Subject: Gantry crane for machine repair shops

We supply repair shops and small works that have no overhead crane. They need a steel A-frame gantry crane that can be rolled over a machine, adjusted in height and used with an ordinary trolley and hoist. We expect to sell 500 a year.

It is to be rated at 2,720 kg (6,000 lb) anywhere along the trolley's run, and the beam may sag no more than 4 mm under that load. Every crane is proof loaded to 1.25 times its rating. A sling may pull sideways at the beam with a tenth of the load, from any direction. Count on 60 lifts a day, 250 days a year, for 20 years.

At its highest setting the beam's underside must be at least 3.3 m above the floor, under roof trusses at 4.3 m. At its lowest, the crane must pass a 2.8 m door. Height steps may be 200 mm at most, and changing height must need no hand tools; every customer has a fork truck to hold the beam.

Loads up to 2.2 m wide must pass between the end frames, and the trolley needs 2.0 m of clear flange. Over everything, the crane may be 3.6 m long and 2.4 m wide, and weigh 460 kg. Two people roll it, always empty.

The trolleys fit a 102 mm flange. Some floors are flat; others have track of inverted 90 degree steel angle. Shops are damp, and cranes sometimes stand in the rain.

The maker is a general steel fabricator that cuts, bends, machines, welds and paints, with foundries, forges, stockholders and component dealers within reach.

The designer's answer:

## Loads to design for

The rated 2,720 kg is 26.7 kN. For pins and castors I add 40% for hoist and impact: 37.4 kN.

The trolley can run up to 1,140 mm from mid-span, with the uprights 2,877 mm apart. One end then takes (1,438.5 + 1,140) / 2,877 = 90% of the load. With the crane's own weight that is 34 kN on a pin and 18 kN on a castor, or 13 kN on a castor at rated load.

The side pull is 2.67 kN at 3.68 m, a moment of 9.8 kNm about the floor. The duty is 60 x 250 x 20 = 300,000 lifts.

## Getting from a 2.8 m door to a 3.3 m hook beam

| Choice | Taken | Rejected, and why |
|---|---|---|
| What telescopes | One upright per end frame | Four sloping legs: the required 0.7 m of range at 27 degrees changes the wheel spacing by 0.7 m, and there are four locks to set instead of two |
| End frame | Two legs welded to a sleeve, open below | Column on a flat base beam: 13 kN at 0.9 m bends the same tube to 173 N/mm2, and the base blocks the upright's way down |
| Height lock | Cross pins | Two screw jacks: they must run in step and stay clean in the wet, though a fork truck already does the lifting |
| Beam | 203 x 102 section | 178 x 102 section: sags 4.6 mm at the rated load on this span |
| Beam fixing | Clamps on the flange | Bolts through the flange: drilling a 3 m beam, and little adjustment to square the frames |
| Foot | Cast wedge under a square-cut leg | Mitred leg on a plate: a second angled cut, and welding right beside the castor's threads |

## Beam and trolley run

The beam is a UB 203 x 102 x 23, 3,042 mm long, with I = 20.6 million mm4 without its root fillets. At rated load the stress is 26,700 x 2,877 / 4 / 203,300 = 94 N/mm2, and the sag is 3.1 mm. Head plates under its ends leave 2,280 mm of clear flange.

## Upright, sleeve and pin

The upright is a 101.6 mm square tube, 6.35 thick. The sleeve is 114.3 square with a 4.76 wall, which leaves 1.6 mm a side for tolerance and paint.

Of ten holes at 152.4 mm the pin uses nine, which give 1,219 mm of stroke. At the highest setting the upright still fills all 660 mm of the sleeve. At the lowest it hangs between the legs, 214 mm above the floor.

Two stop bolts cross each upright, with threadlocker on their nuts. The M24 in the top hole lands on the sleeve and keeps 130 mm free for a foot while the upright is lowered; without it the gussets would land first, with 14 mm left. The M12 through the upright's foot, fitted below the sleeve once the upright is in, catches the frame 12 mm above the top setting. Without it an upright lifted 699 mm would leave the sleeve and the frame would fall. A hanging frame weighs 1.2 kN, which is 7 N/mm2 in the bolt's double shear.

The 25 mm pin works in double shear: 34,000 / (2 x 491) = 35 N/mm2. It bears on the sleeve walls at 34,000 / (2 x 4.76 x 25) = 143 N/mm2. The holes are 28 mm, so a tapered pin finds them easily. A chain keeps the pin with the frame. Without its clip a pin can work out, so the clip has a 300 mm lanyard, tied to the lug that holds the chain; the model leaves out this cord.

## The corner that stops sway along the beam

Each end frame has its two castors in one line, so only the corners between beam and uprights resist a pull along the beam. One corner may have to take all 9.8 kNm.

The 10 mm head plate alone has a modulus of 3,700 mm3. Two 5 mm gussets, 122 deep, raise it to about 48,000 and the stress falls to 204 N/mm2. At its first hole the upright sees about 190 N/mm2.

Each M12 clamp bolt, at 70 Nm, pulls about 29 kN. The clamp plate is a lever: it bears on a heel strip 40 mm outside the bolts and on the flange 19 mm inside them. The flange gets 40/59 of the force, 19.8 kN a bolt. Four bolts at half the plate's length hold 79 x 0.19 = 15 kNm before the beam tips on the plate.

## Legs that outlast 300,000 lifts

The legs stand at 27 degrees and use the upright's tube. Bending grows from the foot to the ties. With the castor trailing outward the lifted load would add 121 N/mm2 at the ties, so a channel under the leg brings that down to 83.

At the channel's lower end the bare leg sees a range of about 90 N/mm2. For a class 56 weld that gives 2,000,000 x (56/90)^3 = 480,000 lifts. Legs 9.5 mm thick without channels would bring the crane to about 465 kg, over the limit.

If the leg's joint to the sleeve gave no help, the two ties of a frame would carry 13 x 900 / 424 = 28 kN, or 43 N/mm2.

## Pieces and how they are made

At 500 cranes a year, stock sections and laser cutting avoid dies. Only the foot, at 2,000 a year, earns a casting pattern.

| Pieces | Material | Process and what it asks |
|---|---|---|
| Beam | S355 | Sawn; square ends, no holes |
| Upright, sleeve | S355 tube | Sawn; both walls drilled in one pass |
| Leg | S355 tube | Sawn; the 63 degree top cut is beyond our saw's 60, so it is faced |
| Tie, tie spacer | S355 flat bar | Sawn |
| Stiffener | S235 channel | Sawn |
| Shoe | Cast steel | Sand cast with draft; sole, drain and threads milled in one set-up |
| Head plate, gusset, lug pad | S355, 10 and 5 mm | Laser cut |
| Clamp plate, clamp heel | S355, 10 and 8 mm | Laser cut, zinc plated |
| Lug loop | S355 rod, 8 mm | Bent |

The beam, welded frames and uprights are powder coated. Bought parts are the hitch pins with ring handles, clips with lanyards, tether chains, fasteners and four swivel castors. The castors have 203 mm iron wheels with a 90 degree groove for the track and flat lands beside it for floors. Each carries 19.6 kN.

## Building it

1. Weld the shoe and tie spacers to each leg. The shoe is preheated, with screws shielding its threads.
2. Weld the legs to the sleeve, then add stiffeners, ties and lug.
3. Weld head plate and gussets to each upright, and coat the frames, uprights and beam.
4. Screw on the castors, slide in the uprights, fit pins, clips and chains, tie the lanyards and add the stop bolts.
5. Lay the beam on the head plates, push the heels up to its flange and tighten the clamps. Tighten them again after the proof load, as the paint beds in.

## Check against the brief

- **2,720 kg along the run:** met by calculation for the beam, at 94 of its 355 N/mm2. Not shown for the castors: with hoist impact one takes 18 of its 19.6 kN, under a tenth in hand on an estimate, so the crane needs the stronger ones named under side pull.
- **Sag 4 mm:** met, 3.1 mm at mid-span at rated load.
- **Proof load:** to be tested. The flange under a trolley wheel is the tightest place, at an estimated 0.86 of yield.
- **Side pull:** partly missed. Along the beam, the clamps hold 15 kNm against 9.8. Across it, the weight resists tipping with 30.8 kN x 0.84 m = 25.8 kNm, and a castor takes about 13 + 5 = 18 kN of its 19.6. With full hoist impact at the same moment it would be overloaded, at about 23 kN. The pull also bends the beam's lower flange sideways, by 2,670 x 2,877 / 4 / 16,100 = 119 N/mm2; with the load's 94 that makes 213 of 355, to which the trolley wheels' local stress has yet to be added. The wheels have no brakes, so a pull in their rolling direction moves the crane unless some castors are locked crosswise, which the track does not allow. The castors must give way to braked ones of at least 2,700 kg (26.5 kN), which leaves over a tenth in hand as the impact is an estimate. They may be heavier and taller.
- **300,000 lifts:** 480,000 calculated for the leg; the other welds and the beam's flange under the trolley wheels have yet to be worked out.
- **Beam underside 3.3 m, trusses 4.3 m:** met, 3,683 mm and 3,886 mm overall.
- **Door 2.8 m:** met, 2,667 mm, which leaves 133 mm for taller castors.
- **Steps 200 mm, no tools:** met, 152.4 mm, with pins and clips worked by hand.
- **Load width 2.2 m:** met, 2,554 mm with the castors turned inward.
- **Clear flange 2.0 m:** met, 2,280 mm.
- **Length 3.6 m, width 2.4 m:** met, 3,200 mm with the castors turned outward, and 2,161 mm with the lock rings pulled.
- **Mass 460 kg:** met with the present castors; adding up the pieces gives about 419 kg. That leaves 41 kg for braked castors, to be checked once they are chosen.
- **Rolled by two people:** to be tested; I estimate a 100 N push.
- **102 mm flange and angle track:** met, with a 102 mm flange and a 90 degree groove in each wheel, which the braked castors must have too.
- **Damp and rain:** to be tested. Parts are coated or plated, and the legs drain through their shoes.

Weak spots:

- The wheels have no brakes, so the crane needs a level floor. It still needs one with braked castors, as a loaded trolley runs down a sloping beam.
- The clip sits 31 mm off the sleeve, so a pin can creep that far, though its full diameter still spans both walls.

The model that follows still has the castors without brakes, and three steps hold up its release:

1. Choose the castors and pull the loaded crane sideways, brakes on, on floor and track.
2. Hang a frame from its M12 stop bolt and land an upright on its M24.
3. Work out the beam's lower flange under trolley wheels and side pull together, and the fatigue life of that flange and the other welds.

design.py (build123d, millimetres) builds the pieces and their assembly, and ends with product, the parts list, where each made piece names the folder of its shop programs. Its other words: bodies: what moves as one, the first standing still; joins: how the copies of a body hold; joints: a tree, each at 0 in the pose drawn; after: joints that move first; holds_by: the pair that keeps a setting, or hand, or load; flexible: thin and springy; stops: copies that meet at the end of a range; rolls: how it runs on the floor; order: each copy with the way it comes from, and how far; show: about six seconds of the product at work; along: threaded on before the wire is fixed; slings: cloth or cord fast to two bodies; bends: pressed aside as the other moves; carries: the load of its use; yearly: how many are made in a year; spec: the ratings, loads, sizes and flows of such a product.

FILE: design.py
"""Adjustable-height steel A-frame gantry crane, 2,720 kg (6,000 lb), at its greatest height."""
from math import atan, cos, degrees, radians, sin, tan

from build123d import *

HEIGHT, BASE = 3886, 1965
RATED_N = 26700
THICK, THIN = 10, 5  # plate gauges

# Beam: EN 10365 UB 203 x 102 x 23, whose 4 in lower flange takes the trolley; no root fillets
BEAM_L, BEAM_H, BEAM_W, BEAM_WEB, BEAM_FLANGE = 3042, 203, 102, 5.4, 9.3
BEAM_Z = HEIGHT - BEAM_H

# Uprights: ASTM A500 4 in square tube
SPAN = 2877
POST, POST_L, POST_R = 101.6, 2240, 12
POST_WALL = 6.35
HOLE_D, HOLE_PITCH, HOLES, TOP_HOLE = 28, 152.4, 10, 222
HOLE_DROPS = [TOP_HOLE + i * HOLE_PITCH for i in range(HOLES)]
CATCH_DROP = POST_L - 18  # a stop bolt here catches the sleeve; another, in the top hole, lands on it
POST_TOP = BEAM_Z - THICK

# Head plates, gussets and beam clamps
HEAD_L, HEAD_W, CORNER_R = 381, 220, 4
HEAD_X = (BEAM_L - SPAN - HEAD_L) / 2
GUSSET_L, GUSSET_ROOT, GUSSET_TIP, GUSSET_Y = HEAD_L / 2 - HEAD_X - POST / 2, 122, 20, 36
BOLT_GRID, BOLT_HOLE = (292, 140), 13.5  # M12 class 8.8 at 70 Nm
CLAMP_W, BOLT_INSET = 85, (HEAD_W - BOLT_GRID[1]) / 2
HEEL_W, HEEL_T = 58, 8  # thinner than the thinnest rolled flange, which so takes two thirds of the bolts' force
CLAMP_SLOPE = (BEAM_FLANGE - HEEL_T) / (HEAD_W / 2 - BEAM_W / 2)

# A-frames: ASTM A500 4 1/2 in sleeve and 4 in legs
SLEEVE, SLEEVE_WALL, SLEEVE_R, SLEEVE_L, SLEEVE_LIP = 114.3, 4.76, 7, 660, 50  # tube bought with its inner seam removed
LEG, LEG_R, LEG_ANGLE = 101.6, 12, 27
LEG_WALL = 6.35
SIN, COS, TAN = (f(radians(LEG_ANGLE)) for f in (sin, cos, tan))
TIE_T, TIE_H, TIE_L, TIE_Z = 6.35, 50.8, 610, 1505
SPACER_L, SPACER_LEDGE = 100, 6.35  # the ledge round the tie's end takes its fillet weld
SPACER_H = TIE_H + 2 * SPACER_LEDGE
RIB_W, RIB_H, RIB_L, RIB_START = 80, 40, 508, 965  # stiffener under each leg
RIB_WALL = 5  # channel section
LUG_W, LUG_WIRE, LUG_R, LUG_LEG, LUG_RISE = 36, 8, 25, 32, 8

# Shoes, cast in steel: a foot plate, a low plinth and a wedge on which the leg's square end stands
FOOT_W, FOOT_L, PLINTH_W, PLINTH_H, SHOE_R = 122, 170, 103, 9, 5
FOOT_T = 14  # thick enough to tap for the castor's screws
VENT_L, TOE_VENT_L, VENT_DEPTH, VENT_FLARE = 50, 40, 6, 30
SHOE_DRAFT, SHOE_FILLET, WELD_BEVEL = 1, 3, 3  # for the sand mould and the weld
WELL, WELL_Y, WELL_DRAFT, DRAIN_W, DRAIN_DEPTH = (78, 66, 10), -11, 2, 10, 3  # the leg drains through its shoe
FOOT_Y = (BASE - FOOT_L) / 2
SEAT = Pos(0, 0, FOOT_T + PLINTH_H) * Rot(LEG_ANGLE, 0, 0) * Pos(0, 0, LEG / 2 * TAN)
LEG_L = (FOOT_Y + SEAT.position.Y - SLEEVE / 2) / SIN

# Height pins: catalogue hitch pins with ring handle, clip and tether
PIN_D, PIN_L, PIN_TIP_D, PIN_TAPER, PIN_HEAD, PIN_CHAMFER = 25, 180, 13, 25, 25, 1
PIN_PLAY = (HOLE_D - PIN_D) / 2  # the upright rests on the pin, and the pin in the sleeve
PIN_Z = POST_TOP - HOLE_DROPS[-1] + PIN_PLAY
COLLAR_D, COLLAR_T = 44, 4
HANDLE_WIRE, HANDLE_R, HANDLE_SIDE, HANDLE_HOLE, HANDLE_AT = 6, 25, 24, 6.5, 15
CLIP_WIRE, CLIP_AT, CLIP_LEG = 3.5, 147, 45
CLIP_HOLE, CLIP_GRIP, CLIP_NECK, CLIP_FLARE, CLIP_WRAP = 4, 0.2, 6, 10, 45
LINK_WIRE, LINK_PITCH, LINK_W, LINK_SLACK = 4, 26, 14, 2
QUICK_PITCH, QUICK_W, QUICK_NUT = 40, 16, (7, 18)  # a quick link at each end of the chain
CHAIN_START = (0, -SLEEVE / 2 - 30, LUG_RISE - LUG_R + 3.1)
CHAIN_HANG = [(0, 84), (0, 43), (3, 23), (3, 23), (11, 41), (27, 62), (48, 67), (76, 51), (94, 16), (98, -19),
              (96, -53), (89, -81), (90, -97), (89, -98), (90, -94)]  # heading and dip of each link, from the lug to the handle

# Castors: 8 x 3 in wheel; standard 4 1/2 x 6 1/4 in top plate with holes for 1/2 in or M12 screws at 3 3/8 x 5 1/4 in
CASTOR_H, CASTOR_PLATE, CASTOR_CORNER, CASTOR_GRID, CASTOR_HOLE = 257, (114, 159, 10), 10, (85.7, 133.4), BOLT_HOLE
WHEEL_D, WHEEL_W, WHEEL_EDGE, GROOVE_W, HUB_D, HUB_W, TRAIL = 203, 76, 7, 22, 50, 82, 60
RIM_T, RIM_DRAFT, WEB_T, SPOKES, SPOKE_T, WINDOW_D = 18, 5, 12, 6, 6, 30
AXLE_D, AXLE_FLATS, AXLE_NUT, AXLE_L, AXLE_DROP = 19, 28, 12, 108, CASTOR_H - WHEEL_D / 2
RACE_D, CROWN_D, CROWN_T, CROWN_DROP, FORK_T, FORK_W, FORK_GAP = 96, 108, 12, 18, 6.5, 48, HUB_W + 1
CUP_D, CUP_T, KING_FLATS, KING_NUT = 56, 6, 30, 9
KINGPIN_D, PLAY = 20, 0.1
LOCK_D, LOCK_DROP, LOCK_NOTCH, LOCK_END, LOCK_PULL, LOCK_BODY = 10, 23, 8, 122, 10, (24, 21)
KNOB_D, KNOB_L, RING_R, RING_WIRE = 14, 10, 22, 4

# Fasteners: ISO 4017 (thread, length, flats, head), ISO 4032 (thread, flats, height), DIN 127 B and ISO 7089 (bore, outside, thickness)
SCREW_D = 12
SCREW, BOLT, NUT = (SCREW_D, 25, 18, 7.5), (SCREW_D, 50, 18, 7.5), (SCREW_D, 18, 10.8)
LANDING_BOLT, LANDING_NUT = (24, 130, 36, 15), (24, 36, 21.5)  # the uprights' stop bolts; threadlocker secures their nuts
CATCH_BOLT, CATCH_NUT = (SCREW_D, 120, 18, 7.5), NUT
WASHER, WASHER_SPLIT, FLAT_WASHER = (12.2, 21.1, 2.5), 0.5, (13, 24, 2.5)

ON_BASE = (Align.CENTER, Align.CENTER, Align.MIN)
HANGING = (Align.CENTER, Align.CENTER, Align.MAX)


def tube_section(size, wall, radius):
    with BuildSketch(mode=Mode.PRIVATE) as section:
        RectangleRounded(size, size, radius)
        RectangleRounded(size - 2 * wall, size - 2 * wall, radius - wall, mode=Mode.SUBTRACT)
    return section.sketch


def flat_bar(width, height, length):
    with BuildPart() as bar:
        with BuildSketch():
            Rectangle(width, height)
        extrude(amount=length / 2, both=True)
    return bar.part


def make_beam():
    with BuildPart() as beam:
        with BuildSketch(Plane.YZ):
            Rectangle(BEAM_WEB, BEAM_H)
            with GridLocations(0, BEAM_H - BEAM_FLANGE, 1, 2):
                Rectangle(BEAM_W, BEAM_FLANGE)
        extrude(amount=BEAM_L / 2, both=True)
    return beam.part


def make_upright():
    with BuildPart() as upright:
        extrude(tube_section(POST, POST_WALL, POST_R), amount=-POST_L)
        with BuildSketch(Plane.YZ):
            with Locations([(0, -drop) for drop in HOLE_DROPS]):
                Circle(HOLE_D / 2)
            with Locations((0, -CATCH_DROP)):
                Circle(BOLT_HOLE / 2)
        extrude(amount=POST, both=True, mode=Mode.SUBTRACT)
    return upright.part


def make_head_plate():
    with BuildPart() as plate:
        with BuildSketch():
            RectangleRounded(HEAD_L, HEAD_W, CORNER_R)
        extrude(amount=THICK)
        with GridLocations(*BOLT_GRID, 2, 2):
            Hole(BOLT_HOLE / 2)
    return plate.part


def make_gusset():
    with BuildPart() as gusset:
        with BuildSketch():
            Polygon((0, 0), (-GUSSET_L, 0), (-GUSSET_L, -GUSSET_TIP), (0, -GUSSET_ROOT), align=None)
        extrude(amount=THIN)
    return gusset.part


def clamp_strip(width, thickness):
    """The origin is under the middle of its outer edge."""
    with BuildPart() as strip:
        with BuildSketch():
            RectangleRounded(HEAD_L, width, CORNER_R, align=(Align.CENTER, Align.MAX))
        extrude(amount=thickness)
        with Locations((0, -BOLT_INSET)), GridLocations(BOLT_GRID[0], 0, 2, 1):
            Hole(BOLT_HOLE / 2)
    return strip.part


def make_clamp_plate():
    """A lever: its outer edge bears on the heel, its lip on the edge of the beam's flange."""
    return clamp_strip(CLAMP_W, THICK)


def make_clamp_heel():
    """A packing strip on the clamp's bolts; its inner edge keeps the beam square on the head plate."""
    return clamp_strip(HEEL_W, HEEL_T)


def make_sleeve():
    """The origin is on the axis of the pin hole."""
    with BuildPart() as sleeve:
        with BuildSketch(Plane.XY.offset(SLEEVE_LIP)):
            add(tube_section(SLEEVE, SLEEVE_WALL, SLEEVE_R))
        extrude(amount=-SLEEVE_L)
        with Locations(Plane.YZ):
            Hole(HOLE_D / 2)
    return sleeve.part


def make_leg():
    """Square to the shoe below, mitred to the sleeve above."""
    with BuildPart() as leg:
        extrude(tube_section(LEG, LEG_WALL, LEG_R), amount=LEG_L + 2 * LEG)
        split(bisect_by=Plane((0, 0, LEG_L), z_dir=(0, COS, -SIN)))
    return leg.part


def make_stiffener():
    with BuildPart() as channel:
        with BuildSketch():
            Rectangle(RIB_W, RIB_H, align=(Align.CENTER, Align.MIN))
            with Locations((0, RIB_WALL)):
                Rectangle(RIB_W - 2 * RIB_WALL, RIB_H, align=(Align.CENTER, Align.MIN), mode=Mode.SUBTRACT)
        extrude(amount=RIB_L)
    return channel.part


def make_tie():
    return flat_bar(TIE_T, TIE_H, TIE_L)


def make_tie_spacer():
    return flat_bar(TIE_T, SPACER_H, SPACER_L)


def shoe_casting(stock=0):
    """With stock on its sole. The notches in the seat stay unwelded, and vent the leg."""
    sole = Plane.XY.offset(-stock)
    with BuildPart(mode=Mode.PRIVATE) as casting:
        with BuildSketch(Plane.XY.offset(FOOT_T)):
            Rectangle(PLINTH_W, LEG / COS)
        extrude(amount=LEG, taper=SHOE_DRAFT)
        split(bisect_by=Plane(SEAT), keep=Keep.BOTTOM)
        split(bisect_by=Plane(SEAT * Pos(0, LEG / 2, 0) * Rot(90, 0, 0)))
        base, seat = (casting.faces().filter_by(plane)[0] for plane in (sole, Plane(SEAT)))
        fillet(casting.edges() - base.edges() - seat.edges(), SHOE_R)
        chamfer(casting.faces().filter_by(Plane(SEAT))[0].edges(), WELD_BEVEL)
        with BuildSketch(sole):
            RectangleRounded(FOOT_W, FOOT_L, SHOE_R)
        extrude(amount=stock + FOOT_T, taper=SHOE_DRAFT)
        fillet(casting.faces().filter_by(Plane.XY).sort_by(Axis.Z)[-1].inner_wires()[0].edges(), SHOE_FILLET)
        with BuildSketch(sole), Locations((0, WELL_Y)):
            RectangleRounded(*WELL)
        extrude(amount=LEG, taper=-WELL_DRAFT, mode=Mode.SUBTRACT)
        for y, size in (0, (2 * LEG, VENT_L)), (LEG / 2, (TOE_VENT_L, LEG / 2)):
            with BuildSketch(Plane(SEAT)), Locations((0, y)):
                Rectangle(*size)
            extrude(amount=-VENT_DEPTH, taper=VENT_FLARE, mode=Mode.SUBTRACT)
    return casting.part


def make_shoe():
    with BuildPart() as shoe:
        add(shoe_casting())
        Box(DRAIN_W, FOOT_L, DRAIN_DEPTH, align=(Align.CENTER, Align.MAX, Align.MIN), mode=Mode.SUBTRACT)
        with GridLocations(*CASTOR_GRID, 2, 2):
            Hole(SCREW_D / 2)  # tapped M12
    return shoe.part


def make_lug_pad():
    with BuildPart() as pad:
        with BuildSketch():
            RectangleRounded(LUG_W, 2 * LUG_R + LUG_WIRE, LUG_WIRE / 2)
        extrude(amount=THICK)
    return pad.part


def bent_wire(path, diameter):
    with BuildPart(mode=Mode.PRIVATE) as wire:
        with BuildSketch(Plane(path @ 0, z_dir=path % 0)):
            Circle(diameter / 2)
        sweep(path=path)
    return wire.part


def make_lug_loop():
    with BuildLine() as path:
        Line((0, -LUG_R), (LUG_LEG, -LUG_R))
        CenterArc((LUG_LEG, 0), LUG_R, -90, 180)
        Line((LUG_LEG, LUG_R), (0, LUG_R))
    return bent_wire(path.wire(), LUG_WIRE)


def make_height_pin():
    """The collar bears on the sleeve at z = 0; the tapered tip finds the holes."""
    with BuildPart() as pin:
        with BuildSketch(Plane.XZ):
            Polygon((0, -PIN_L), (PIN_TIP_D / 2, -PIN_L), (PIN_D / 2, PIN_TAPER - PIN_L), (PIN_D / 2, PIN_HEAD),
                    (0, PIN_HEAD), align=None)
        revolve(axis=Axis.Z)
        chamfer(pin.edges().sort_by(Axis.Z)[-1], PIN_CHAMFER)
        Cylinder(COLLAR_D / 2, COLLAR_T, align=ON_BASE)
        for z, diameter in (HANDLE_AT, HANDLE_HOLE), (-CLIP_AT, CLIP_HOLE):
            with Locations(Location((0, 0, z), (0, 90, 0))):
                Hole(diameter / 2)
    return pin.part


def oval_ring(length, width, wire):
    with BuildSketch(mode=Mode.PRIVATE) as oval:
        SlotOverall(length, width)
    return bent_wire(oval.wire(), wire)


def make_pin_handle():
    """The hitch pin's welded ring, which swings in the pin's head."""
    return oval_ring(HANDLE_SIDE + 2 * HANDLE_R, 2 * HANDLE_R, HANDLE_WIRE)


def make_hairpin_clip():
    """The straight leg crosses the pin; the waved leg springs over it and grips it."""
    with BuildLine() as path:
        belly = CenterArc((0, 0), (PIN_D + CLIP_WIRE) / 2 - CLIP_GRIP, -CLIP_WRAP, 2 * CLIP_WRAP)
        for start, heading, turn in (belly @ 0, -(belly % 0), 1.5 * CLIP_WRAP), (belly @ 1, belly % 1, -2 * CLIP_WRAP):
            waist = JernArc(start, heading, CLIP_NECK, turn)
            flare = Line(waist @ 1, waist @ 1 + (waist % 1) * CLIP_FLARE)
        eye = JernArc(flare @ 1, flare % 1, (flare @ 1).X / (1 + cos(radians(CLIP_WRAP))), 180 + CLIP_WRAP)
        Line(eye @ 1, (0, -CLIP_LEG))
    return bent_wire(path.wire(), CLIP_WIRE)


def quick_link():
    """Its nut screws back to open one side, wide enough for the lug's loop."""
    ring = oval_ring(QUICK_PITCH + LINK_WIRE, QUICK_W, LINK_WIRE)
    with BuildPart() as link:
        add(ring)
        with BuildSketch(Plane.YZ), Locations((QUICK_W / 2, 0)):
            RegularPolygon(QUICK_NUT[0] / 2, 6, major_radius=False)
        extrude(amount=QUICK_NUT[1] / 2, both=True)
    return link.part


def make_tether_chain():
    """Hangs by its two quick links from the lug's loop and the pin's handle; the origin is where pin and sleeve cross."""
    plain, quick = (oval_ring(LINK_PITCH + LINK_WIRE, LINK_W, LINK_WIRE), LINK_PITCH), (quick_link(), QUICK_PITCH)
    joint = Vector(CHAIN_START)
    with BuildPart() as chain:
        for i, (heading, dip) in enumerate(CHAIN_HANG, 1):
            link, pitch = quick if i in (1, len(CHAIN_HANG)) else plain
            step = Pos((pitch - LINK_SLACK) / 2, 0, 0)
            middle = Pos(joint) * Rot(0, 0, heading) * Rot(0, dip, 0) * Rot(90 * i, 0, 0) * step
            add(middle * link)
            joint = (middle * step).position
    return chain.part


def make_castor_plate():
    """The castor's fixed part: top plate, races, kingpin and swivel-lock housing."""
    with BuildPart() as top:
        with BuildSketch():
            RectangleRounded(*CASTOR_PLATE[:2], CASTOR_CORNER)
        extrude(amount=-CASTOR_PLATE[2])
        with GridLocations(*CASTOR_GRID, 2, 2):
            Hole(CASTOR_HOLE / 2)
        Cylinder(RACE_D / 2, CROWN_DROP, align=HANGING)
        Cylinder(KINGPIN_D / 2, CROWN_DROP + CROWN_T + PLAY, align=HANGING)
        with BuildSketch(top.faces().sort_by(Axis.Z)[0]):
            Circle(CUP_D / 2)
        extrude(amount=CUP_T)
        with BuildSketch(top.faces().sort_by(Axis.Z)[0]):
            RegularPolygon(KING_FLATS / 2, 6, major_radius=False)
        extrude(amount=KING_NUT)
        with BuildSketch(Plane.XZ.offset(-LOCK_END)):
            with Locations((0, -CASTOR_PLATE[2])):
                Rectangle(*LOCK_BODY, align=(Align.CENTER, Align.MAX))
            with Locations((0, -LOCK_DROP)):
                Circle(LOCK_D / 2 + PLAY, mode=Mode.SUBTRACT)
        extrude(amount=LOCK_END - CROWN_D / 2 - FORK_T)
    return top.part


def make_castor_fork():
    """The castor's swivelling part: notched crown, two arms, axle bolt and nut."""
    with BuildPart() as fork:
        with BuildSketch(Plane.YZ.offset(FORK_GAP / 2)):
            SlotCenterPoint((0, -CROWN_DROP - CROWN_T), (-TRAIL, -AXLE_DROP), FORK_W)
        extrude(amount=FORK_T)
        split(bisect_by=Plane.XY.offset(-CROWN_DROP - CROWN_T), keep=Keep.BOTTOM)
        axle = Plane((FORK_GAP / 2, -TRAIL, -AXLE_DROP), x_dir=(0, 1, 0), z_dir=(1, 0, 0))
        with BuildSketch(axle.offset(FORK_T)):
            RegularPolygon(AXLE_FLATS / 2, 6, major_radius=False)
        extrude(amount=AXLE_NUT)
        mirror(about=Plane.YZ)
        with BuildSketch(axle):
            Circle(AXLE_D / 2)
        extrude(amount=-AXLE_L)
        with BuildSketch(Plane.XY.offset(-CROWN_DROP)):
            Circle(CROWN_D / 2)
            Circle((KINGPIN_D + PLAY) / 2, mode=Mode.SUBTRACT)
            with PolarLocations(CROWN_D / 2, 4):
                Rectangle(2 * LOCK_NOTCH, LOCK_D + 4 * PLAY, mode=Mode.SUBTRACT)
        extrude(amount=-CROWN_T)
    return fork.part


def make_castor_wheel():
    """Iron wheel with a 90 degree groove for inverted angle track."""
    tread, rim, hub = WHEEL_D / 2, WHEEL_D / 2 - RIM_T, HUB_D / 2
    with BuildPart() as wheel:
        with BuildSketch(Plane.XZ):
            Polygon((0, 0), (tread - GROOVE_W / 2, 0), (tread, GROOVE_W / 2), (tread, WHEEL_W / 2),
                    (rim + RIM_DRAFT, WHEEL_W / 2), (rim, WEB_T / 2), (hub, WEB_T / 2), (hub, HUB_W / 2),
                    (0, HUB_W / 2), align=None)
            fillet(vertices().group_by(Axis.X)[-1].sort_by(Axis.Y)[-1], WHEEL_EDGE)
            mirror(about=Plane.XZ)
        revolve(axis=Axis.Z)
        with PolarLocations((hub + rim) / 2, SPOKES, start_angle=180 / SPOKES):
            Box(rim - hub + 2 * RIM_DRAFT, SPOKE_T, 2 * WEB_T)
        with PolarLocations((hub + rim) / 2, SPOKES):
            Hole(WINDOW_D / 2)
        Hole((AXLE_D + PLAY) / 2)
    return wheel.part


def make_lock_plunger():
    """The castor's sprung lock pin with its pull ring."""
    with BuildPart() as plunger:
        with Locations(Plane.XZ):
            Cylinder(LOCK_D / 2, LOCK_END - CROWN_D / 2 + LOCK_NOTCH, align=ON_BASE)
            Cylinder(KNOB_D / 2, KNOB_L, align=HANGING)
        with Locations((0, KNOB_L / 2 + RING_R)):
            Torus(RING_R, RING_WIRE / 2)
    return plunger.part


def hexagon(flats, height):
    with BuildPart(mode=Mode.PRIVATE) as blank:
        Cylinder(0.58 * flats, height, align=ON_BASE)
        chamfer(blank.edges().filter_by(GeomType.CIRCLE), 0.07 * flats)
        with BuildSketch():
            RegularPolygon(flats / 2, 6, major_radius=False)
        extrude(amount=height, mode=Mode.INTERSECT)
    return blank.part


def make_bolt(diameter, length, flats, head):
    with BuildPart() as bolt:
        add(hexagon(flats, head))
        Cylinder(diameter / 2, length, align=HANGING)
    return bolt.part


def make_nut(diameter, flats, height):
    with BuildPart() as nut:
        add(hexagon(flats, height))
        Hole(diameter / 2)
    return nut.part


def make_flat_washer(bore, outside, thickness):
    with BuildPart() as washer:
        Cylinder(outside / 2, thickness, align=ON_BASE)
        Hole(bore / 2)
    return washer.part


def make_lock_washer(bore, outside, thickness):
    with BuildPart() as washer:
        with BuildSketch():
            Circle(outside / 2)
            Circle(bore / 2, mode=Mode.SUBTRACT)
            Rectangle(outside, WASHER_SPLIT, align=(Align.MIN, Align.CENTER), mode=Mode.SUBTRACT)
        extrude(amount=thickness)
    return washer.part


# Places. At each end +x points away from the span; at each foot +y points away from the sleeve.
BOTH = [Rot(0, 0, 0), Rot(0, 0, 180)]
ENDS = [turn * Pos(SPAN / 2, 0, 0) for turn in BOTH]
HALVES = [end * turn for end in ENDS for turn in BOTH]
FEET = [half * Pos(0, FOOT_Y, CASTOR_H) for half in HALVES]
LEGS = [foot * SEAT for foot in FEET]
AXLES = [foot * Pos(0, -TRAIL, -AXLE_DROP) * Rot(0, 90, 0) for foot in FEET]
LOCKS = [foot * Pos(0, LOCK_END, -LOCK_DROP) for foot in FEET]
SCREWS = [foot * hole * Pos(0, 0, -CASTOR_PLATE[2]) * Rot(180, 0, 0)
          for foot in FEET for hole in GridLocations(*CASTOR_GRID, 2, 2)]
APEXES = [end * Pos(0, 0, PIN_Z) for end in ENDS]
PINS = [apex * Pos(SLEEVE / 2, 0, 0) for apex in APEXES]
CLIPS = [pin * Pos(-CLIP_AT, 0, 0) * Plane.YZ.location for pin in PINS]
LUGS = [apex * Pos(0, -SLEEVE / 2, LUG_RISE) * Rot(90, 0, 0) for apex in APEXES]
CLAMPS = [end * Pos(HEAD_X, 0, BEAM_Z) * turn * Pos(0, HEAD_W / 2, 0) for end in ENDS for turn in BOTH]
BOLTS = [clamp * Pos(0, -BOLT_INSET, 0) * hole for clamp in CLAMPS for hole in GridLocations(BOLT_GRID[0], 0, 2, 1)]
BOLT_SEAT = HEEL_T + THICK + CLAMP_SLOPE * (BOLT_INSET + BOLT[2] / 2)
NUTS = [bolt * Pos(0, 0, -THICK) * Rot(180, 0, 0) for bolt in BOLTS]
SPACERS = [half * Pos(side * (LEG + TIE_T) / 2, (TIE_L - SPACER_L) / 2 + SPACER_LEDGE, TIE_Z) * Rot(90, 0, 0)
           for half in HALVES for side in (1, -1)]
GUSSETS = [end * Pos(-POST / 2, y + THIN / 2, POST_TOP) * Rot(90, 0, 0) for end in ENDS for y in (GUSSET_Y, -GUSSET_Y)]
LANDINGS = [end * Pos(0, 0, POST_TOP - TOP_HOLE) * Plane.YZ.location for end in ENDS]
CATCHES = [end * Pos(0, 0, POST_TOP - CATCH_DROP) * Plane.YZ.location for end in ENDS]

if __name__ == "__main__":
    sleeve, leg, stiffener, tie, spacer = make_sleeve(), make_leg(), make_stiffener(), make_tie(), make_tie_spacer()
    shoe, lug_pad, lug_loop, chain = make_shoe(), make_lug_pad(), make_lug_loop(), make_tether_chain()
    upright, head_plate, gusset = make_upright(), make_head_plate(), make_gusset()
    clamp_plate, clamp_heel, flat_washer = make_clamp_plate(), make_clamp_heel(), make_flat_washer(*FLAT_WASHER)
    height_pin, handle, clip = make_height_pin(), make_pin_handle(), make_hairpin_clip()
    castor_plate, fork, wheel, plunger = make_castor_plate(), make_castor_fork(), make_castor_wheel(), make_lock_plunger()
    screw, bolt, nut, washer = make_bolt(*SCREW), make_bolt(*BOLT), make_nut(*NUT), make_lock_washer(*WASHER)
    landing_bolt, landing_nut = make_bolt(*LANDING_BOLT), make_nut(*LANDING_NUT)
    catch_bolt, catch_nut = make_bolt(*CATCH_BOLT), make_nut(*CATCH_NUT)
    assembly = Compound(children=[
        *[at * Pos(0, 0, PIN_PLAY) * sleeve for at in APEXES],  # Sleeve
        *[at * leg for at in LEGS],  # Leg
        *[at * Pos(0, -LEG / 2 - RIB_H, RIB_START) * stiffener for at in LEGS],  # Stiffener
        *[at * spacer for at in SPACERS],  # Tie spacer
        *[at * Pos((SLEEVE + TIE_T) / 2, 0, TIE_Z) * Rot(90, 0, 0) * tie for at in HALVES],  # Tie
        *[at * shoe for at in FEET],  # Shoe
        *[at * Pos((LUG_WIRE + LUG_W) / 2, 0, 0) * lug_pad for at in LUGS],  # Lug pad
        *[at * Rot(0, -90, 0) * lug_loop for at in LUGS],  # Lug loop
        *[at * castor_plate for at in FEET],  # Castor plate
        *[at * fork for at in FEET],  # Castor fork
        *[at * wheel for at in AXLES],  # Castor wheel
        *[at * plunger for at in LOCKS],  # Lock plunger
        *[at * washer for at in SCREWS],  # Castor washer
        *[at * Pos(0, 0, WASHER[2]) * screw for at in SCREWS],  # Castor screw
        *[at * Pos(0, 0, POST_TOP) * upright for at in ENDS],  # Upright
        *[at * Pos(HEAD_X, 0, POST_TOP) * head_plate for at in ENDS],  # Head plate
        *[at * gusset for at in GUSSETS],  # Gusset
        *[at * Pos(0, 0, -POST / 2) * Rot(180, 0, 0) * landing_bolt for at in LANDINGS],  # Landing bolt
        *[at * Pos(0, 0, POST / 2) * landing_nut for at in LANDINGS],  # Landing nut
        *[at * Pos(0, 0, -POST / 2) * Rot(180, 0, 0) * catch_bolt for at in CATCHES],  # Catch bolt
        *[at * Pos(0, 0, POST / 2) * catch_nut for at in CATCHES],  # Catch nut
        *[at * Rot(0, 90, 0) * height_pin for at in PINS],  # Height pin
        *[at * Pos(HANDLE_AT + HANDLE_R, 0, 0) * Rot(90, 0, 90) * handle for at in PINS],  # Pin handle
        *[at * clip for at in CLIPS],  # Hairpin clip
        *[at * chain for at in APEXES],  # Tether chain
        Pos(0, 0, BEAM_Z + BEAM_H / 2) * make_beam(),  # Beam-1
        *[at * clamp_heel for at in CLAMPS],  # Clamp heel
        *[at * Pos(0, 0, HEEL_T) * Rot(-degrees(atan(CLAMP_SLOPE)), 0, 0) * clamp_plate for at in CLAMPS],  # Clamp plate
        *[at * Pos(0, 0, BOLT_SEAT) * bolt for at in BOLTS],  # Clamp bolt
        *[at * flat_washer for at in NUTS],  # Flat washer
        *[at * Pos(0, 0, FLAT_WASHER[2]) * washer for at in NUTS],  # Clamp washer
        *[at * Pos(0, 0, FLAT_WASHER[2] + WASHER[2]) * nut for at in NUTS],  # Clamp nut
    ])


def copies(piece, n, each=1):
    """The copies of a piece in unit n, if each unit has so many."""
    return [f"{piece}-{(n - 1) * each + i + 1}" for i in range(each)]


def way(place, *direction):
    """A direction of a place, in the product's frame."""
    return [round(c, 6) for c in (place * Pos(*direction)).position - place.position]


def put(names, direction, travel):
    return {"put": names, "from": direction, "travel": travel}


def move(joint, units, value, seconds):
    return {"move": {f"{joint} {n}": value for n in units}, "seconds": seconds}


def made(name, finish, material="structural steel S355"):
    return {name: {"folder": name.lower().replace(" ", "_"), "material": material, "finish": finish}}


UP, DOWN = [0, 0, 1], [0, 0, -1]
PAIR, FOUR = (1, 2), (1, 2, 3, 4)
BLUE, ZINC = "#3868b8 paint", "zinc steel"
CASTOR = "swivel castor 203 x 76, V-groove iron wheel, roller bearing, four-position swivel lock, 2000 kg"
HITCH_PIN = "forged hitch pin 25 x 145 usable, with collar and ring handle"
SLEEVE_TOP = PIN_Z + PIN_PLAY + SLEEVE_LIP
LANDING = SLEEVE_TOP - (POST_TOP - TOP_HOLE - LANDING_BOLT[2] / 2)  # the upper stop bolts land on the sleeves
CAUGHT = SLEEVE_TOP - SLEEVE_L - (POST_TOP - CATCH_DROP + CATCH_BOLT[2] / 2)  # the lower ones catch the sleeves
EASE, LOWERED = 2 * PIN_PLAY, -6 * HOLE_PITCH  # raised by EASE, the holes line up and the pins are free
PIN_OUT, CLIP_OUT = PIN_L + 2, CLIP_LEG + PIN_D
OVER_RINGS = 2 * (FOOT_Y + LOCK_END + 2 * RING_R) + KNOB_L + RING_WIRE
OVER_HANDLES = SPAN + SLEEVE + 2 * (HANDLE_AT + 2 * HANDLE_R) + HANDLE_WIRE
TOP = ["Beam-1"]
bodies, welds, joins, joints, stops = {"frames": [], "top": TOP}, [], [], [], []
welding, erection, clamping = [], [], []

for n, (foot, leg_at, axle, lock, clamp) in enumerate(zip(FEET, LEGS, AXLES, LOCKS, CLAMPS), 1):
    # Legs: a MIG weld fills the preheated shoe's bevel; the stiffener has unbroken fillets along its toes and none across the leg
    spacers = copies("Tie spacer", n, 2)
    welds += [(f"Leg-{n}", other) for other in (f"Shoe-{n}", f"Stiffener-{n}", *spacers)]
    welding += [
        {"group": f"leg {n}", "steps": [
            {"put": [f"Shoe-{n}"]}, put([f"Leg-{n}"], way(leg_at, 0, 0, 1), 50),
            put(spacers[:1], way(foot, 1, 0, 0), 30), put(spacers[1:], way(foot, -1, 0, 0), 30)]}]

    # Clamps: the heel is pushed up to the flange before the bolts are tightened
    bolts, *below = (copies(piece, n, 2) for piece in ("Clamp bolt", "Flat washer", "Clamp washer", "Clamp nut"))
    TOP += [f"Clamp heel-{n}", f"Clamp plate-{n}", *sum(below, bolts)]
    clamping += [put([f"Clamp heel-{n}"], way(clamp, 0, 1, 0), 100), put([f"Clamp plate-{n}"], UP, 30), put(bolts, UP, 60),
                 *[put(pair, DOWN, 30) for pair in below]]

    # Castors: the swivel is free once the lock's ring is pulled
    bodies |= {f"fork {n}": [f"Castor fork-{n}"], f"wheel {n}": [f"Castor wheel-{n}"], f"lock {n}": [f"Lock plunger-{n}"]}
    joints += [
        {"name": f"lock {n}", "type": "slide", "on": "frames", "moves": f"lock {n}", "at": lock.position,
         "axis": way(lock, 0, 1, 0), "range": [0, LOCK_PULL]},
        {"name": f"swivel {n}", "type": "hinge", "on": "frames", "moves": f"fork {n}", "at": foot.position, "axis": UP,
         "after": {f"lock {n}": LOCK_PULL}, "holds_by": [f"Lock plunger-{n}", f"Castor fork-{n}"]},
        {"name": f"wheel {n}", "type": "hinge", "on": f"fork {n}", "moves": f"wheel {n}", "at": axle.position, "axis": [1, 0, 0]}]

for n, (end, pin_at, clip_at) in enumerate(zip(ENDS, PINS, CLIPS), 1):
    # A-frames and uprights: MIG fillets. Each leg is welded to the sleeve while the crotch is still open: its toe and sides
    # carry the load, and a stick electrode seals its heel. Stiffeners and ties follow.
    ties, spacers, gussets = copies("Tie", n, 2), copies("Tie spacer", n, 4), copies("Gusset", n, 2)
    outward, inward, back, front = way(end, 1, 0, 0), way(end, -1, 0, 0), way(end, 0, 1, 0), way(end, 0, -1, 0)
    welds += [(f"Sleeve-{n}", other) for other in (*copies("Leg", n, 2), *ties, f"Lug pad-{n}", f"Lug loop-{n}")]
    welds += [*zip(ties + ties[::-1], spacers), (f"Lug pad-{n}", f"Lug loop-{n}"), (f"Upright-{n}", f"Head plate-{n}")]
    welds += [(f"{piece}-{n}", other) for piece in ("Upright", "Head plate") for other in gussets]
    stop_bolts, stop_nuts = [f"Landing bolt-{n}", f"Catch bolt-{n}"], [f"Landing nut-{n}", f"Catch nut-{n}"]
    TOP += [f"Upright-{n}", f"Head plate-{n}", *gussets, *stop_bolts, *stop_nuts]
    welding += [
        {"group": f"frame {n}", "steps": [
            {"put": [f"Sleeve-{n}"]}, put([f"@leg {2 * n - 1}"], back, 100), put([f"@leg {2 * n}"], front, 100),
            put(copies("Stiffener", n, 2), DOWN, 100), put(ties[:1], outward, 30), put(ties[1:], inward, 30),
            put([f"Lug pad-{n}"], front, 30), put([f"Lug loop-{n}"], front, 30)]},
        {"group": f"upright {n}", "steps": [
            {"put": [f"Upright-{n}"]}, put([f"Head plate-{n}"], UP, 30), put(gussets, inward, 300)]}]

    # Height pins: the clip comes out first, then the pin, which stays on its chain
    hitch_pin = [f"Height pin-{n}", f"Pin handle-{n}"]
    bodies |= {f"pin {n}": hitch_pin, f"clip {n}": [f"Hairpin clip-{n}"]}
    joins += [[f"Tether chain-{n}", f"{eye}-{n}", "linked"] for eye in ("Lug loop", "Pin handle")]
    joints += [
        {"name": f"pin {n}", "type": "slide", "on": "frames", "moves": f"pin {n}", "at": pin_at.position, "axis": outward,
         "range": [0, PIN_OUT], "comes_out": True, "after": {f"clip {n}": CLIP_OUT}},
        {"name": f"clip {n}", "type": "slide", "on": "frames", "moves": f"clip {n}", "at": clip_at.position, "axis": UP,
         "range": [0, CLIP_OUT], "comes_out": True}]
    stops += [{"joint": f"pin {n}", "at": 0, "between": [f"Height pin-{n}", f"Sleeve-{n}"]}]
    erection += [
        put([f"@upright {n}"], UP, SLEEVE_L + 100), put(hitch_pin, outward, PIN_OUT), put([f"Hairpin clip-{n}"], UP, CLIP_OUT),
        {"put": [f"Tether chain-{n}"], "in_place": "opened"},  # its quick links are unscrewed, hooked in and screwed shut
        put(stop_bolts, inward, 150), put(stop_nuts, outward, 50)]

product = {
    "name": "Adjustable-height steel A-frame gantry crane, 2,720 kg",
    "yearly": 500,
    "pieces": {
        **made("Beam", BLUE), **made("Upright", BLUE), **made("Head plate", BLUE), **made("Gusset", BLUE),
        **made("Sleeve", BLUE), **made("Leg", BLUE), **made("Shoe", BLUE, "cast steel"),
        **made("Stiffener", BLUE, "mild steel S235"), **made("Tie", BLUE), **made("Tie spacer", BLUE),
        **made("Lug pad", BLUE), **made("Lug loop", BLUE),
        **made("Clamp plate", ZINC), **made("Clamp heel", ZINC),
        # Pin, clip, tether and castor are catalogue parts
        "Height pin": {"bought": HITCH_PIN, "material": "steel C45", "finish": ZINC},
        "Pin handle": {"bought": HITCH_PIN, "material": "structural steel S355", "finish": ZINC},
        "Hairpin clip": {"bought": "hairpin clip, 3.5 mm spring wire, for a 25 mm pin, with 300 mm lanyard", "material": "spring steel", "finish": ZINC, "flexible": True},
        "Tether chain": {"bought": "safety chain 4 x 26, 13 links, with a wide-jaw quick link 4 x 40 (opens 11) at each end",
                         "material": "mild steel S235", "finish": ZINC},
        "Castor plate": {"bought": CASTOR, "material": "mild steel S235", "finish": ZINC},
        "Castor fork": {"bought": CASTOR, "material": "mild steel S235", "finish": ZINC},
        "Castor wheel": {"bought": CASTOR, "material": "cast iron", "finish": "#a03432 paint"},
        "Lock plunger": {"bought": CASTOR, "material": "mild steel S235", "finish": ZINC},
        "Castor screw": {"bought": "ISO4017 M12x25 class 8.8", "finish": ZINC},
        "Castor washer": {"bought": "spring lock washer DIN 127 B12", "material": "spring steel", "finish": ZINC},
        "Landing bolt": {"bought": "ISO4017 M24x130 class 8.8", "finish": ZINC},
        "Landing nut": {"bought": "ISO4032 M24x3 class 8", "finish": ZINC},
        "Catch bolt": {"bought": "ISO4017 M12x120 class 8.8", "finish": ZINC},
        "Catch nut": {"bought": "ISO4032 M12x1.75 class 8", "finish": ZINC},
        "Clamp bolt": {"bought": "ISO4017 M12x50 class 8.8", "finish": ZINC},
        "Flat washer": {"bought": "ISO7089 M12", "finish": ZINC},
        "Clamp washer": {"bought": "spring lock washer DIN 127 B12", "material": "spring steel", "finish": ZINC},
        "Clamp nut": {"bought": "ISO4032 M12x1.75 class 8", "finish": ZINC}},
    "bodies": bodies,
    "joins": [[a, b, "weld"] for a, b in welds] + joins,
    "joints": joints + [
        {"name": "lift", "type": "slide", "on": "frames", "moves": "top", "at": APEXES[0].position, "axis": UP,
         "range": [LANDING, CAUGHT], "after": {"pin 1": PIN_OUT, "pin 2": PIN_OUT},
         "holds_by": ["Height pin-1", "Upright-1"]}],
    "stops": stops + [{"joint": "lift", "at": LANDING, "between": ["Landing bolt-1", "Sleeve-1"]},
                      {"joint": "lift", "at": CAUGHT, "between": ["Catch bolt-1", "Sleeve-1"]}],
    "slings": [[f"Tether chain-{n}", "frames", f"pin {n}"] for n in PAIR],
    "bends": [[f"Hairpin clip-{n}", f"Height pin-{n}"] for n in PAIR],
    "rolls": {"along": [0, 1, 0], "wheels": [[f"wheel {n}", f"Castor wheel-{n}"] for n in FOUR]},
    "order": [
        *welding, {"put": ["@frame 1"]}, put(["@frame 2"], [-1, 0, 0], 100),
        *[put([f"{piece}-{n}" for piece in ("Castor plate", "Castor fork", "Castor wheel", "Lock plunger")], DOWN, 50)
          for n in FOUR],
        *[{"put": [f"Castor {piece}-{i + 1}"], "path": [[0, 0, -SCREW[1] - 2], [2 * (at.position - FEET[i // 4].position).X, 0, 0]]}
          for i, at in enumerate(SCREWS) for piece in ("washer", "screw")],
        *erection, put(["Beam-1"], UP, 50), *clamping],
    "show": [
        {"move": {"lift": EASE}, "seconds": 0.1}, move("clip", PAIR, CLIP_OUT, 0.4), move("pin", PAIR, PIN_OUT, 0.6),
        {"move": {"lift": LOWERED + EASE}, "seconds": 1.6}, move("pin", PAIR, 0, 0.6), move("clip", PAIR, 0, 0.4),
        {"move": {"lift": LOWERED}, "seconds": 0.1}, {"move": {"roll": 600}, "seconds": 1.2},
        move("lock", FOUR, LOCK_PULL, 0.2), move("swivel", FOUR, 90, 0.8), move("lock", FOUR, 0, 0.2)],
    "carries": [{"on": ["Beam-1"], "newtons": RATED_N}],
    "spec": {"size": [OVER_HANDLES, OVER_RINGS, HEIGHT], "grams": 419000,
             "mates": [["Beam-1", "hoist trolley on a 4 in flange"], ["Castor wheel-1", "inverted angle track"]],
             "loads": [{"on": "Beam-1", "newtons": RATED_N, "way": DOWN, "at": [x, 0, BEAM_Z + BEAM_FLANGE]}
                       for x in (0, BEAM_L / 2 - HEAD_L)]},
}
